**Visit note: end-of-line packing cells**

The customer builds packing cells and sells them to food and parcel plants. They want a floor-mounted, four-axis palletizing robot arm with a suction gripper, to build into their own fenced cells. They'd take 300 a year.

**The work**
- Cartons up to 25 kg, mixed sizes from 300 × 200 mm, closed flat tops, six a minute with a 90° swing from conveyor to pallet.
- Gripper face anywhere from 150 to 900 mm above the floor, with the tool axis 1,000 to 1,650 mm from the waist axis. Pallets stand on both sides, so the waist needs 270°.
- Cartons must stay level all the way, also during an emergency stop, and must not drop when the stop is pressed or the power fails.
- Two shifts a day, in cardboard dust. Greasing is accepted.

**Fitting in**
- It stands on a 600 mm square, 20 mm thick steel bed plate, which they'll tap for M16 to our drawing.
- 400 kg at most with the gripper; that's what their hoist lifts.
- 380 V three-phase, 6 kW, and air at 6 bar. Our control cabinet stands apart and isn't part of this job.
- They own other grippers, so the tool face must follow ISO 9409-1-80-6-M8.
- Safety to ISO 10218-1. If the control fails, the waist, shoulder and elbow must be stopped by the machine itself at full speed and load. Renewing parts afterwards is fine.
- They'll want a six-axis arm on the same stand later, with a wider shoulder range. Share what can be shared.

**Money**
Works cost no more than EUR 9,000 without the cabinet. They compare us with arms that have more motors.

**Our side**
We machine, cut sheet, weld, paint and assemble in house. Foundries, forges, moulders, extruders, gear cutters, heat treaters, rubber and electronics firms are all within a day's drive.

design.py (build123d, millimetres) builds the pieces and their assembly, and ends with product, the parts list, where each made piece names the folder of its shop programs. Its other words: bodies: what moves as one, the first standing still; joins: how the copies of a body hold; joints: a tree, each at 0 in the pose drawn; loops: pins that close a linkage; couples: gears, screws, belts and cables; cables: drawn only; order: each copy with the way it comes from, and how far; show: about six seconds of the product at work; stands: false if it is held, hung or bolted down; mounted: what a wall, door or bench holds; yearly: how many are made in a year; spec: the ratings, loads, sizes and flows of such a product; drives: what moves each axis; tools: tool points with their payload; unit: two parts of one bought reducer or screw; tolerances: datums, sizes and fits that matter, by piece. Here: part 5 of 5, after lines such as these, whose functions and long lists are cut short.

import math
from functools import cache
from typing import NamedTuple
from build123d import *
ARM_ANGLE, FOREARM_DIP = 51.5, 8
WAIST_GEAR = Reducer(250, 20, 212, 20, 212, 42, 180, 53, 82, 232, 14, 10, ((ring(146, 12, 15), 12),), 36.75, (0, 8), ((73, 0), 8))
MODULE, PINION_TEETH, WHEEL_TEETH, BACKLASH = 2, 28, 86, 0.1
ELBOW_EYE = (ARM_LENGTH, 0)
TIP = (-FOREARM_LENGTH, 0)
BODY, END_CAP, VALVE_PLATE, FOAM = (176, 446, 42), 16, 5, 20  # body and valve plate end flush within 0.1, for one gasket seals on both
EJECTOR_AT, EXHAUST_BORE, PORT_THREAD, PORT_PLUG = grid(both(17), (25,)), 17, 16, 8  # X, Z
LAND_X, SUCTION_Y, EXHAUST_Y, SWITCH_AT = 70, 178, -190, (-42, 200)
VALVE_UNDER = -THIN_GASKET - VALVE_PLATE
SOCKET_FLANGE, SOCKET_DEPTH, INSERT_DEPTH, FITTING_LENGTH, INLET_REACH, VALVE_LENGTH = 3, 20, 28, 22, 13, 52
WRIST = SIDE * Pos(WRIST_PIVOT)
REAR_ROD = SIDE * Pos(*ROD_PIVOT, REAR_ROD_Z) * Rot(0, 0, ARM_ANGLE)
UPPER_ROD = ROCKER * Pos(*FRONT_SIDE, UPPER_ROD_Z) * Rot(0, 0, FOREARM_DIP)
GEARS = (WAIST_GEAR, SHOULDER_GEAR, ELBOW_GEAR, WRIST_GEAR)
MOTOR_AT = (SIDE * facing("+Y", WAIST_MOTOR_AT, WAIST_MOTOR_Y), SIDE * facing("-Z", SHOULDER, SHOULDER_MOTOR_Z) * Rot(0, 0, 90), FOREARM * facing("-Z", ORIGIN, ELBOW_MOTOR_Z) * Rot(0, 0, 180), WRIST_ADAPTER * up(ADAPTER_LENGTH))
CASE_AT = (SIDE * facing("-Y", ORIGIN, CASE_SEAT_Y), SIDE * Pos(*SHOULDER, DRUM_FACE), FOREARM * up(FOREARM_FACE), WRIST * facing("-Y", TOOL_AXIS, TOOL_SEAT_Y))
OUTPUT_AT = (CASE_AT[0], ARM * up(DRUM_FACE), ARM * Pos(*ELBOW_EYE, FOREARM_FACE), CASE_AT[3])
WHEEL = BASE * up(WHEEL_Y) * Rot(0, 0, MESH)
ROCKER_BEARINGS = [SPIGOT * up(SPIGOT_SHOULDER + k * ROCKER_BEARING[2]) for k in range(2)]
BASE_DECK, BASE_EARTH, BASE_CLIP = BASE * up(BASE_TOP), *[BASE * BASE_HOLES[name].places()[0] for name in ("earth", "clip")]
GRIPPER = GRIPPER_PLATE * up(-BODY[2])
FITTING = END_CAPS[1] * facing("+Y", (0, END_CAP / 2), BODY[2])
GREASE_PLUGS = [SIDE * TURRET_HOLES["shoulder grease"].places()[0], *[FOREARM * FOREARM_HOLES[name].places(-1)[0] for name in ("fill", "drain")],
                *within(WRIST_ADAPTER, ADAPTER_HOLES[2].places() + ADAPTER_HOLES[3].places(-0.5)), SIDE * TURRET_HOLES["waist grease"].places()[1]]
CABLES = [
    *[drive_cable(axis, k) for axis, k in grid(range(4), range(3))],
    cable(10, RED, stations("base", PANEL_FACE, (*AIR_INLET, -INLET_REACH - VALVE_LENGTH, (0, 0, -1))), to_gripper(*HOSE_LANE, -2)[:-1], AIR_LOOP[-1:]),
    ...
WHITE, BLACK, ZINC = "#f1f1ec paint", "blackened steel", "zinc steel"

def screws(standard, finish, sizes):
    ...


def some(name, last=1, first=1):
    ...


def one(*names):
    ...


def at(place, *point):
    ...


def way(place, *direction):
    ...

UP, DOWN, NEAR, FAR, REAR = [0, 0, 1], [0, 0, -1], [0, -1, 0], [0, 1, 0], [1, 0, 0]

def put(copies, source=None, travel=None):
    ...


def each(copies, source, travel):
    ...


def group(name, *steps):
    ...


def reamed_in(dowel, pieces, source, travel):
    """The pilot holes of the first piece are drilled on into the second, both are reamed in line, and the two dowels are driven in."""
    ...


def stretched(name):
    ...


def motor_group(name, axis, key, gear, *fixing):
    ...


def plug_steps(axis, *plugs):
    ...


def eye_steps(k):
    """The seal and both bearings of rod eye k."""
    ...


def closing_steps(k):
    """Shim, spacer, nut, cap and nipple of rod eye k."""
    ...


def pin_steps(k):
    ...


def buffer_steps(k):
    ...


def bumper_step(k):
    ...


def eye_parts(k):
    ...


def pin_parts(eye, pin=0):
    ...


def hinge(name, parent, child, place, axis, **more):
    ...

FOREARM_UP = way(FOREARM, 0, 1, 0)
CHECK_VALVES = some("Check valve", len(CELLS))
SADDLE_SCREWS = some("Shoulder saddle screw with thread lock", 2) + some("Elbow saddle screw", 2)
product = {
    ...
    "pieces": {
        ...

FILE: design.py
        **screws("ISO4762", BLACK, {
            "Waist stop screw": "M16x65", "Rear stop screw": "M12x50", "Gallery screw": "M4x20", "Waist case screw": "M10x35", "Waist output screw": "M12x40", "Centre gear screw": "M6x30", "Pinion screw with thread lock": "M8x20", "Large motor screw": "M10x35",
            "Dog screw": "M12x45", "Shoulder input screw": "M8x30", "Stop screw": "M10x50", "Lug screw": "M12x25", "Small input screw": "M6x30", "Elbow motor screw": "M8x30", "Spigot screw with thread lock": "M6x16",
            "Tool motor screw": "M6x20", "Flange screw with thread lock": "M8x20", "Adapter screw": "M8x16"}),
        **screws("ISO4762", WHITE, {
            "Shoulder case screw": "M10x40", "Upper bracket screw": "M10x55", "Lower bracket screw": "M10x40", "Shoulder outer screw": "M10x40", "Shoulder inner screw": "M12x40", "Elbow outer screw": "M8x35",
            "Elbow inner screw": "M10x35", "Elbow case screw": "M8x40", "Pin screw with thread lock": "M5x12", "Rod cap screw with thread lock": "M4x10", "Wrist cap screw with thread lock": "M5x12", "Tool case screw": "M5x35"}),
        **screws("ISO4762", ZINC, {"Gripper screw": "M6x16", "End cap screw": "M5x25"}),
        **screws("ISO7380", ZINC, {"Plate screw": "M5x16", "Socket screw": "M4x8", "Earth bolt": "M5x12", "Earth screw": "M5x8", "Cover screw": "M4x8", "Board screw": "M3x6", "Tie screw": "M8x30", "Puller plug": "M6x8"}),
        **screws("ISO7380", BLACK, {"Harness plate screw with thread lock": "M6x16", "Shoulder saddle screw with thread lock": "M6x8", "Elbow saddle screw": "M6x16", "Clip screw": "M6x12", "Buffer screw": "M6x12"}),
        **screws("ISO10642", ZINC, {"Tube screw": "M4x12", "Valve plate screw": "M4x12"}), **screws("ISO10642", WHITE, {"Retainer screw": "M4x16"}),
        **screws("ISO10642", BLACK, {"Buffer plate screw with thread lock": "M6x16"}),
    },
    "bodies": {
        "base": one("Base"),
        "turret": [*one("Turret", "Waist reducer case", "Waist case ring", "Sleeve bearing outer", "Tube seal", "Pinion seal", "Waist motor", "Waist dog", "Shoulder reducer case", "Shoulder case ring", "Shoulder seal",
                        "Shoulder motor", "Rear stop", "Front stop", "Rod bracket", "Cable guard"),
                   *some("Waist case screw", 14), *some("Large motor screw", 8), *some("Dog screw", 2), *some("Dog dowel", 2), *some("Shoulder case screw", 16), *some("Stop screw", 2), *some("Rear stop screw", 3),
                   *one("Rear stop dowel", "Shoulder buffer", "Reducer dowel-1", "Reducer dowel-3", "Grease plug-7", "Turret clip", "Clip screw-6"), *some("Bracket dowel", 2), *some("Buffer", 2), *some("Buffer sleeve", 5), *some("Buffer screw", 5),
                   *some("Upper bracket screw", 2), *some("Lower bracket screw", 2), *one("Waist power plug", "Shoulder power plug"), *some("Straight plug", 2), *some("Angled plug", 2), *some("Grease nipple", 6, 5), "Grease plug-1", *pin_parts(1, 1)],
        "centre gear": [*one("Centre gear", "Waist reducer input", "Sleeve bearing inner"), *some("Centre gear screw", 6)],
        "waist rotor": one("Waist motor rotor", "Large key-1", "Waist pinion", "Pinion washer", "Large seal washer-1", "Pinion screw with thread lock"),
        "shoulder rotor": one("Shoulder motor rotor", "Large key-2", "Shoulder reducer input", "Large seal washer-2", "Shoulder input screw"),
        "lower arm": [*one("Lower arm", "Shoulder reducer output", "Shoulder face ring", "Elbow reducer output", "Elbow face ring", "Lug screw", "Shoulder harness plate", "Elbow harness plate"),
                      *some("Shoulder outer screw", 15), *some("Shoulder inner screw", 6), *some("Elbow outer screw", 9), *some("Elbow inner screw", 6), *some("Harness saddle", 2), *some("Harness plate screw with thread lock", 4),
                      *SADDLE_SCREWS, *some("Reducer dowel", 5, 4), *some("Bumper", 2)],
        "forearm": [*one("Forearm", "Elbow reducer case", "Elbow case ring", "Elbow stop ring", "Elbow seal", "Elbow motor", "Rocker spigot", "Ring nut", "Elbow power plug", "Stop ring dowel", "Bumper-3"),
                    *some("Elbow case screw", 16), *some("Elbow motor screw", 4), "Large clip-1", *some("Small clip", 2), *some("Clip screw", 3), *some("Spigot screw with thread lock", 12), *some("Rocker bearing inner", 2),
                    *some("Angled plug", 4, 3), *some("Grease plug", 3, 2), *some("Wrist bearing cup", 2), *some("Wrist seal", 2)],
        "elbow rotor": one("Elbow motor rotor", "Elbow key", "Elbow reducer input", "Small seal washer-1", "Small input screw-1"),
        "rocker": [*one("Rocker", "Outer retainer", "Rear pin", "Rear pin washer", "Rear pin nut"), *some("Rocker bearing outer", 2), *some("Retainer screw", 8), *pin_parts(2), *pin_parts(3, 2)],
        "rear rod": [*one("Rear rod"), *eye_parts(1), *eye_parts(2)],
        "upper rod": [*one("Upper rod"), *eye_parts(3), *eye_parts(4)],
        "wrist": [*one("Wrist housing", "Wrist shaft", "Wrist shim", "Wrist cap", "Tie screw", "Puller plug", "Wrist motor adapter", "Tool reducer case", "Tool case ring", "Tool seal", "Tool motor", "Straight plug-3",
                       "Tool case dowel", "Hose clip", "Clip screw-5"),
                  *some("Wrist bearing cone", 2), *some("Wrist cap screw with thread lock", 12), *some("Tool case screw", 16), *some("Tool motor screw", 4), *some("Miniature plug", 2), *some("Grease plug", 6, 4), *pin_parts(4, 3)],
        "tool rotor": one("Tool motor rotor", "Tool key", "Tool reducer input", "Small seal washer-2", "Small input screw-2"),
        "gripper": [*one("Tool flange", "Tool reducer output", "Tool face ring", "Flange dowel", "Large dowel", "Small dowel", "Gripper adapter", "Gripper body", "Blind cap", "Air cap", "Air fitting", "Vacuum switch", "Valve plate gasket", "Valve plate", "Foam pad"),
                    *some("Flange screw with thread lock", 4), *some("Adapter screw", 6), *some("Gripper screw", 8), *some("End gasket", 2), *some("End cap screw", 8), *some("Valve plate screw", 10),
                    *some("Ejector", 2), *some("Supply ring", 2), *some("Exhaust ring", 2), *some("Port plug", 2), *some("Gallery screw", 4), "Sensor plug-2", *CHECK_VALVES],
    },
    # Bought seals and bearings are drawn at their nominal sizes: the grip of a seal lies in its rubber jacket, that of the sleeve bearing in the sleeve's k6 seat
    "joins": [
        *[[*one(a, b), "press"] for a, b in (
            ("Tube seal", "Turret"), ("Pinion seal", "Turret"), ("Shoulder seal", "Turret"), ("Elbow seal", "Forearm"), ("Tool seal", "Wrist motor adapter"), ("Wrist seal-1", "Forearm"), ("Wrist seal-2", "Forearm"),
            ("Rod seal-1", "Rear rod"), ("Rod seal-2", "Rear rod"), ("Rod seal-3", "Upper rod"), ("Rod seal-4", "Upper rod"), ("Sleeve bearing inner", "Waist reducer input"),
            ("Wrist bearing cup-1", "Forearm"), ("Wrist bearing cup-2", "Forearm"), ("Rear pin", "Rocker"), ("Flange dowel", "Tool flange"), ("Large dowel", "Gripper adapter"), ("Small dowel", "Gripper adapter"),
            ("Tube bush", "Guard tube"), ("Reducer dowel-1", "Turret"), ("Reducer dowel-2", "Base"), ("Reducer dowel-3", "Turret"), ("Reducer dowel-4", "Lower arm"), ("Reducer dowel-5", "Lower arm"),
            ("Stop ring dowel", "Forearm"), ("Tool case dowel", "Wrist housing"), ("Rear stop dowel", "Turret"))],
        *[[dowel, *one(piece), "press"] for name, part in (("Dog dowel", "Waist dog"), ("Bracket dowel", "Rod bracket")) for dowel in some(name, 2) for piece in (part, "Turret")],
        *[[standoff, "Battery cover-1", "press"] for standoff in some("Standoff", 4)],
        *[[valve, "Valve plate-1", "press"] for valve in CHECK_VALVES],
        ["Foam pad-1", "Valve plate-1", "glue"],
    ],

    # The controller limits shoulder and elbow together: the forearm stays between 20 above and 90 below the horizontal. Each range stands here by itself
    # Past the ranges, the dog meets the waist's buffers at 160.8 either way; the lower arm meets the rear stop's two buffers at 40 and 171.5;
    # the stop ring's lugs meet the lower arm's bumpers at 33 and 157 between the arms; and the forearm's bumper meets the rocker at 21 above the horizontal.
    "joints": [
        hinge("waist", "base", "turret", BASE_DECK, UP, range=[-160, 160]),
        hinge("shoulder", "turret", "lower arm", OUTPUT_AT[1], NEAR, range=[45 - ARM_ANGLE, 170 - ARM_ANGLE], after={"elbow": 20.5}),  # 45 back to 80 forward
        hinge("elbow", "lower arm", "forearm", CASE_AT[2], FAR, range=[-8.5, 111.5], after={"shoulder": 83.5}),  # 35 to 155 between the arms
        hinge("rocker pivot", "forearm", "rocker", ROCKER_BEARINGS[1], NEAR),
        hinge("rear rod pivot", "turret", "rear rod", REAR_ROD, NEAR),
        hinge("wrist pivot", "forearm", "wrist", WRIST, NEAR),
        hinge("upper rod pivot", "rocker", "upper rod", UPPER_ROD, NEAR),
        hinge("tool", "wrist", "gripper", CASE_AT[3], UP, range=[-125, 595]),  # a turn each way from 235, where the hose hangs unwound
        hinge("centre gear", "turret", "centre gear", WHEEL, UP),
        hinge("waist rotor", "turret", "waist rotor", MOTOR_AT[0], UP),
        hinge("shoulder rotor", "turret", "shoulder rotor", MOTOR_AT[1], NEAR),
        hinge("elbow rotor", "forearm", "elbow rotor", MOTOR_AT[2], NEAR),
        hinge("tool rotor", "wrist", "tool rotor", MOTOR_AT[3], UP),
    ],
    "loops": [  # pivots like the other rod eyes, which close the two parallelograms
        {"between": ["rear rod", "rocker"], "at": at(REAR_ROD, *ELBOW_EYE, 0), "axis": NEAR},
        {"between": ["upper rod", "wrist"], "at": at(UPPER_ROD, *TIP, 0), "axis": NEAR},
    ],
    "couples": [
        {"follows": "centre gear", "drive": "waist", "ratio": -WAIST_GEAR.ratio, "between": one("Waist reducer input", "Waist reducer output"), "unit": True},
        {"follows": "waist rotor", "drive": "centre gear", "ratio": -WHEEL_TEETH / PINION_TEETH, "between": one("Waist pinion", "Centre gear")},
        *[{"follows": f"{name.lower()} rotor", "drive": name.lower(), "ratio": gear.ratio, "between": one(f"{name} reducer input", f"{name} reducer output"), "unit": True}
          for name, gear in zip(("Shoulder", "Elbow", "Tool"), GEARS[1:])],
    ],
    # Rated torque is the lesser of the reducer's rating and the motor's torque times the ratio at 85 %; peak is the reducer's; speed is the motor's rated one.
    # The waist's main bearing allows 2450 N m of tilt, and 4900 in an emergency stop. With the full load, gravity tilts it by up to 1845, the fastest swing by up to 455, and the shoulder by 237 for each rad/s2.
    # The controller plans each move on the sum of all these. At worst (lower arm at 145, elbow open, waist at full speed and torque) 1690 and 390 leave the shoulder 1.4 rad/s2, for 2440 in all;
    # within 1650 of reach it keeps 2.1, and with the waist at rest 2.6 everywhere.
    "drives": [
        {"joint": name.lower(), "by": one(f"{name} motor", f"{name} motor rotor"), "rated": rated, "peak": peak, "speed": speed, "brake": True}
        for name, rated, peak, speed in (("Waist", 980, 2450, 105), ("Shoulder", 1568, 3920, 80), ("Elbow", 700, 1960, 99), ("Tool", 165, 490, 220))],
    # A carton 300 long seals 27 cells at least. The check valves shut the rest, so the ejectors reach -68 kPa and hold 2300 N.
    # At a friction of 0.5 the pad bears 1030 N sideways, against 220 in the fastest swing, and 880 against 430 when the brakes fall in a swing while it lowers.
    # At worst they fall with all three axes at full speed: 845 N against 625; a carton 300 high then tips with 94 N m, and peels off at 150.
    "tools": [{"on": "Foam pad-1", "at": at(GRIPPER, 0, 0, VALVE_UNDER - FOAM), "payload_kg": 25}],
    # The cabinet stands apart and is left out; it feeds the robot through the two sockets in the base.
    # 380 V three-phase, 6 kVA, behind the cabinet's 16 A breaker: four servo drives, each of which guards its motor and cable against overload.
    #   Waist and shoulder 7 A, 21 A peak, on 4 x 1.5; elbow 3.7 A, 11 A peak, on 4 x 1; tool 1.9 A, 6 A peak, on 4 x 0.75; all through the power socket, 22 A.
    # Earth: the fourth core of each motor's cable, and a wire from the power socket to the connector plate and on to the base, at bare spots. Their ring lugs aren't drawn
    # 24 V, 5 A, fused in the cabinet: brakes of 0.9, 0.9, 0.7 and 0.4 A from the drives' brake outputs, each on 2 x 0.5 through the power socket.
    #   Solenoid valve 0.13 A from an output, and vacuum switch 0.04 A to an input of the I/O board, through the signal socket.
    # 5 V, 0.2 A from each drive: its encoder, on the green cable. 3.6 V from the battery board, behind a 100 mA fuse, joins it at the signal socket and keeps the turn count.
    # The fence's gate and the stop buttons on pendant and cabinet open a two-channel safety relay. The drives brake on their peak current (stop category 1); after 0.5 s it takes their torque off and drops the brakes.
    #   The shoulder brakes with 2900 N m against at most 1435 of gravity, and stands from full speed within 10 degrees and 0.25 s; the waist brakes with 2250, the elbow with 1200.
    #   An axis that falls behind its ramp drops all brakes at once. Toward the end of a range the controller slows each axis so that this stop ends short of the buffer.
    # Air, 6 bar, 210 l/min: inlet, solenoid valve, red hose, air cap, two ejectors. The valve is powered to let go, so the suction outlasts a stop.
    # The loom is made up on the bench. Its two inserts go down the guard tube, the larger first; saddles and clips are then closed over it.
    # The sleeved harness is also tied to the cable guard's two holes; those two ties aren't drawn
    "cables": CABLES,
    # The base stands on trestles until the waist reducer is screwed to it from below.
    "order": [
        put("Base"), put("Drain plug", NEAR, 30), put("Tube gasket", UP, 20), put("Guard tube", UP, 20), put(some("Tube screw", 4), UP, 20),
        put("Tube bush", UP, 25), put("Reducer dowel-2", UP, 15), put("Waist face ring", UP, 160),
        # The reducer's input sleeve comes loose with it, and stands on the press's table while its bearing goes on.
        group("waist input", put("Waist reducer input"), put("Centre gear", UP, 50), put(some("Centre gear screw", 6), UP, 40), put(one("Sleeve bearing inner", "Sleeve bearing outer"), UP, 15)),
        group("waist reducer", put(one("Waist reducer case", "Waist reducer output")), stretched("Waist case ring"), put("@waist input", UP, 60)),
        group("turret", put("Turret"), put("Tube seal", DOWN, 140), put("Reducer dowel-1", DOWN, 60), put("@waist reducer", DOWN, 130), put(some("Waist case screw", 14), DOWN, 70),
              put("Waist dog", DOWN, 70), put(some("Dog screw", 2), DOWN, 60), reamed_in("Dog dowel", ("Waist dog", "Turret"), DOWN, 65)),
        put("@turret", UP, 160), put(some("Waist output screw", 12), DOWN, 45),
        put(some("Anchor bolt", 4), UP, 60),
        group("waist stop", put("Waist stop"), put(some("Buffer spacer", 2), FAR, 60),
              *[step for k, out in ((1, FAR), (2, NEAR)) for step in (put(f"Waist buffer-{k}", out, 35), put(f"Buffer plate-{k}", out, 10), put(some("Buffer plate screw with thread lock", 2 * k, 2 * k - 1), out, 20))]),
        put("@waist stop", UP, 170), put(some("Waist stop screw", 2), UP, 95),
        put("Pinion seal", UP, 25), motor_group("Waist", 0, "Large key-1", "Waist pinion", "Pinion washer", "Large seal washer-1", "Pinion screw with thread lock"), put("@Waist motor", UP, 120), put(some("Large motor screw", 4), UP, 40),
        group("shoulder reducer", put(one("Shoulder reducer case", "Shoulder reducer output")), stretched("Shoulder case ring"), put("Shoulder face ring", NEAR, 10)),
        put(one("Reducer dowel-3", "Rear stop dowel"), NEAR, 25), put("@shoulder reducer", NEAR, 60), put(some("Shoulder case screw", 16), NEAR, 60), put("Shoulder seal", FAR, 70),
        motor_group("Shoulder", 1, "Large key-2", "Shoulder reducer input", "Large seal washer-2", "Shoulder input screw"), put([*some("Grease nipple", 6, 5), "Grease plug-1", "Grease plug-7"], FAR, 12), put("@Shoulder motor", FAR, 170), put(some("Large motor screw", 8, 5), FAR, 40),
        group("rear stop", put("Rear stop"), *buffer_steps(1)), group("front stop", put("Front stop"), *buffer_steps(2)),
        put("@rear stop", NEAR, 30), put("@front stop", NEAR, 30), put(some("Stop screw", 2), NEAR, 100), put(some("Rear stop screw", 3), NEAR, 110),
        put("Shoulder buffer", NEAR, 45), *each(("Buffer sleeve-5", "Buffer screw-5"), DOWN, 75),
        group("lower arm", put("Lower arm"), put(some("Reducer dowel", 5, 4), FAR, 15), bumper_step(1), bumper_step(2)), put("@lower arm", NEAR, 60), put(some("Shoulder outer screw", 15), NEAR, 60), put(some("Shoulder inner screw", 6), NEAR, 60), put("Lug screw", NEAR, 35),
        group("elbow reducer", put(one("Elbow reducer case", "Elbow reducer output")), stretched("Elbow case ring"), put("Elbow face ring", NEAR, 10)),
        group("rocker", put("Rocker"), put("Rear pin", NEAR, 125), put("Rear pin washer", FAR, 30), put("Rear pin nut", FAR, 30),
              *[put(one(f"Rocker bearing inner-{k}", f"Rocker bearing outer-{k}"), FAR, 55) for k in (1, 2)], put("Outer retainer", FAR, 15), put(some("Retainer screw", 8), FAR, 25)),
        motor_group("Elbow", 2, "Elbow key", "Elbow reducer input", "Small seal washer-1", "Small input screw-1"),
        group("forearm", put("Forearm"), *[put(f"Grease plug-{k}", way(GREASE_PLUGS[k - 1], 0, 0, 1), 12) for k in (2, 3)], bumper_step(3), put("Stop ring dowel", NEAR, 15),
              put("@elbow reducer", NEAR, 60), put("Elbow stop ring", NEAR, 40), put(some("Elbow case screw", 16), NEAR, 60), put("Elbow seal", FAR, 80),
              put("Rocker spigot", FAR, 25), put(some("Spigot screw with thread lock", 12), FAR, 30), put("@rocker", FAR, 100), put("Ring nut", FAR, 15),
              put("@Elbow motor", FAR, 210), put(some("Elbow motor screw", 4), FAR, 40),
              *[step for k, out in ((1, NEAR), (2, FAR)) for step in (put(one(f"Wrist bearing cone-{k}", f"Wrist bearing cup-{k}"), out, 35), put(f"Wrist seal-{k}", out, 12))],
              put(["Large clip-1", *some("Small clip", 2)], FOREARM_UP, 10), put(some("Clip screw", 3), FOREARM_UP, 20)),
        put("@forearm", FAR, 80), put(some("Elbow outer screw", 9), NEAR, 50), put(some("Elbow inner screw", 6), NEAR, 50),
        put(one("Shoulder harness plate", "Elbow harness plate"), NEAR, 110), put(some("Harness plate screw with thread lock", 4), NEAR, 25), put(some("Harness saddle", 2), NEAR, 90), put(SADDLE_SCREWS, NEAR, 25),
        motor_group("Tool", 3, "Tool key", "Tool reducer input", "Small seal washer-2", "Small input screw-2"),
        group("tool drive", put("Wrist motor adapter"), put(some("Grease plug", 5, 4), UP, 12), put("Grease plug-6", FAR, 12), put("Tool seal", UP, 20), put("@Tool motor", UP, 70), put(some("Tool motor screw", 4), UP, 25)),
        group("tool reducer", put(one("Tool reducer case", "Tool reducer output")), stretched("Tool case ring"), put("Tool face ring", DOWN, 10)),
        group("tool flange", put("Tool flange"), put("Flange dowel", UP, 15)),
        group("wrist", put("Wrist housing"), put("Tool case dowel", DOWN, 15), put("@tool drive", DOWN, 190), put("@tool reducer", DOWN, 40), put(some("Tool case screw", 16), DOWN, 45), put("@tool flange", DOWN, 15), put(some("Flange screw with thread lock", 4), DOWN, 35),
              put("Hose clip", NEAR, 10), put("Clip screw-5", NEAR, 20)),
        put("@wrist", [-1, 0, 0], 110), put("Wrist shaft", NEAR, 175), put("Wrist shim", FAR, 55), put("Wrist cap", FAR, 55), put("Tie screw", FAR, 35), put(some("Wrist cap screw with thread lock", 6), NEAR, 20), put(some("Wrist cap screw with thread lock", 12, 7), FAR, 20),
        put("Puller plug", NEAR, 12),
        group("rear rod", put("Rear rod"), *eye_steps(1), *eye_steps(2)), put("@rear rod", NEAR, 60), *closing_steps(2),
        put("Rod bracket", NEAR, 60), put(some("Lower bracket screw", 2), NEAR, 55), *pin_steps(1), *closing_steps(1),
        group("upper rod", put("Upper rod"), *eye_steps(3), *eye_steps(4)), put("@upper rod", FAR, 30), *pin_steps(2), *pin_steps(3), *closing_steps(3), *closing_steps(4),
        put("Cable guard", NEAR, 15), put(some("Upper bracket screw", 2), NEAR, 70),
        reamed_in("Bracket dowel", ("Rod bracket", "Turret"), NEAR, 60),  # once the bracket is shifted in its screws' play until the tool flange is level, and the screws are tight
        group("gripper adapter", put("Gripper adapter"), put(one("Large dowel", "Small dowel"), UP, 25)), put("@gripper adapter", DOWN, 20), put(some("Adapter screw", 6), DOWN, 35),
        *[group(f"ejector {k}", put(f"Ejector-{k}"), stretched(f"Supply ring-{k}"), stretched(f"Exhaust ring-{k}")) for k in (1, 2)],
        group("gripper", put("Gripper body"), put("@ejector 1", FAR, 90), put("@ejector 2", FAR, 90),
              put("Valve plate gasket", DOWN, 10), put("Valve plate", DOWN, 10), put(some("Valve plate screw", 10), DOWN, 15), put(CHECK_VALVES, DOWN, 10),
              put("End gasket-1", NEAR, 10), put("End gasket-2", FAR, 10), put("Blind cap", NEAR, 10),
              put("Air cap", FAR, 10), put(some("End cap screw", 4), NEAR, 35), put(some("End cap screw", 8, 5), FAR, 35), put(some("Gallery screw", 4), FAR, 30), put(some("Port plug", 2), FAR, 12),
              put("Air fitting", UP, 12), put("Vacuum switch", UP, 10), put("Sensor plug-2", NEAR, 12), put("Foam pad", DOWN, 10)),
        put("@gripper", DOWN, 20), put(some("Gripper screw", 8), UP, 25),
        *plug_steps(0, "Waist power plug", "Straight plug-1", "Straight plug-2"), *plug_steps(1, "Shoulder power plug", "Angled plug-1", "Angled plug-2"),
        *plug_steps(2, "Elbow power plug", "Angled plug-3", "Angled plug-4"),
        *plug_steps(3, "Straight plug-3", "Miniature plug-1", "Miniature plug-2"),
        put("Turret clip", NEAR, 120), put("Clip screw-6", NEAR, 120), put("Base clip", REAR, 170), put("Clip screw-4", REAR, 170), *each(("Earth toothed washer-2", "Earth screw"), REAR, 65),
        group("connector plate", put("Connector plate"), put(one("Power socket", "Signal socket"), REAR, 25), put(some("Socket screw", 8), REAR, 15), put("Earth bolt", REAR, 15), *each(("Earth toothed washer", "Earth nut"), [-1, 0, 0], 12), put("Air inlet", REAR, 15),
              put("Inlet nut", [-1, 0, 0], 15), put("Solenoid valve", [-1, 0, 0], 12), put(one("Sensor plug", "Power insert", "Signal insert"), [-1, 0, 0], 35),
              put(one("Power socket ring", "Signal socket ring"), [-1, 0, 0], 20)),
        put("Plate gasket", REAR, 10), put("@connector plate", REAR, 95), put(some("Plate screw", 8), REAR, 25),
        group("battery cover", put("Battery cover"), put(some("Standoff", 4), REAR, 15), put("Battery board", [-1, 0, 0], 10), put(some("Board screw", 4), [-1, 0, 0], 12)),
        put("Cover gasket", REAR, 10), put("@battery cover", REAR, 40), put(some("Cover screw", 4), REAR, 12),
    ],
    "show": [
        {"move": {"shoulder": 60, "elbow": 32}, "seconds": 1.3},
        {"move": {"shoulder": 35, "elbow": 35}, "seconds": 0.8},
        {"move": {"waist": 100, "tool": 90}, "seconds": 1.6},
        {"move": {"shoulder": 88, "elbow": 68}, "seconds": 1.6},
        {"move": {"shoulder": 30, "elbow": 30}, "seconds": 1.6},
        {"move": {"waist": 0, "shoulder": 0, "elbow": 0, "tool": 0}, "seconds": 1.6},
    ],
    "tolerances": {"together": [["Turret", "Rod bracket"], ["Turret", "Waist dog"]]},
    "stands": False,
    "mounted": ["Base-1", *some("Anchor bolt", 4)],  # on the cell's bed plate, whose underside is the floor
    "spec": {"grams": 287000, "volts": 380, "watts": 6000,
             "flows": [{"of": "air", "bar": 6, "in": at(FITTING, 0, 0, FITTING_LENGTH - 2), "out": at(GRIPPER, EJECTOR_AT[0][0], EXHAUST_Y, BODY[2] - 1), "bore": 2.5}]},
}
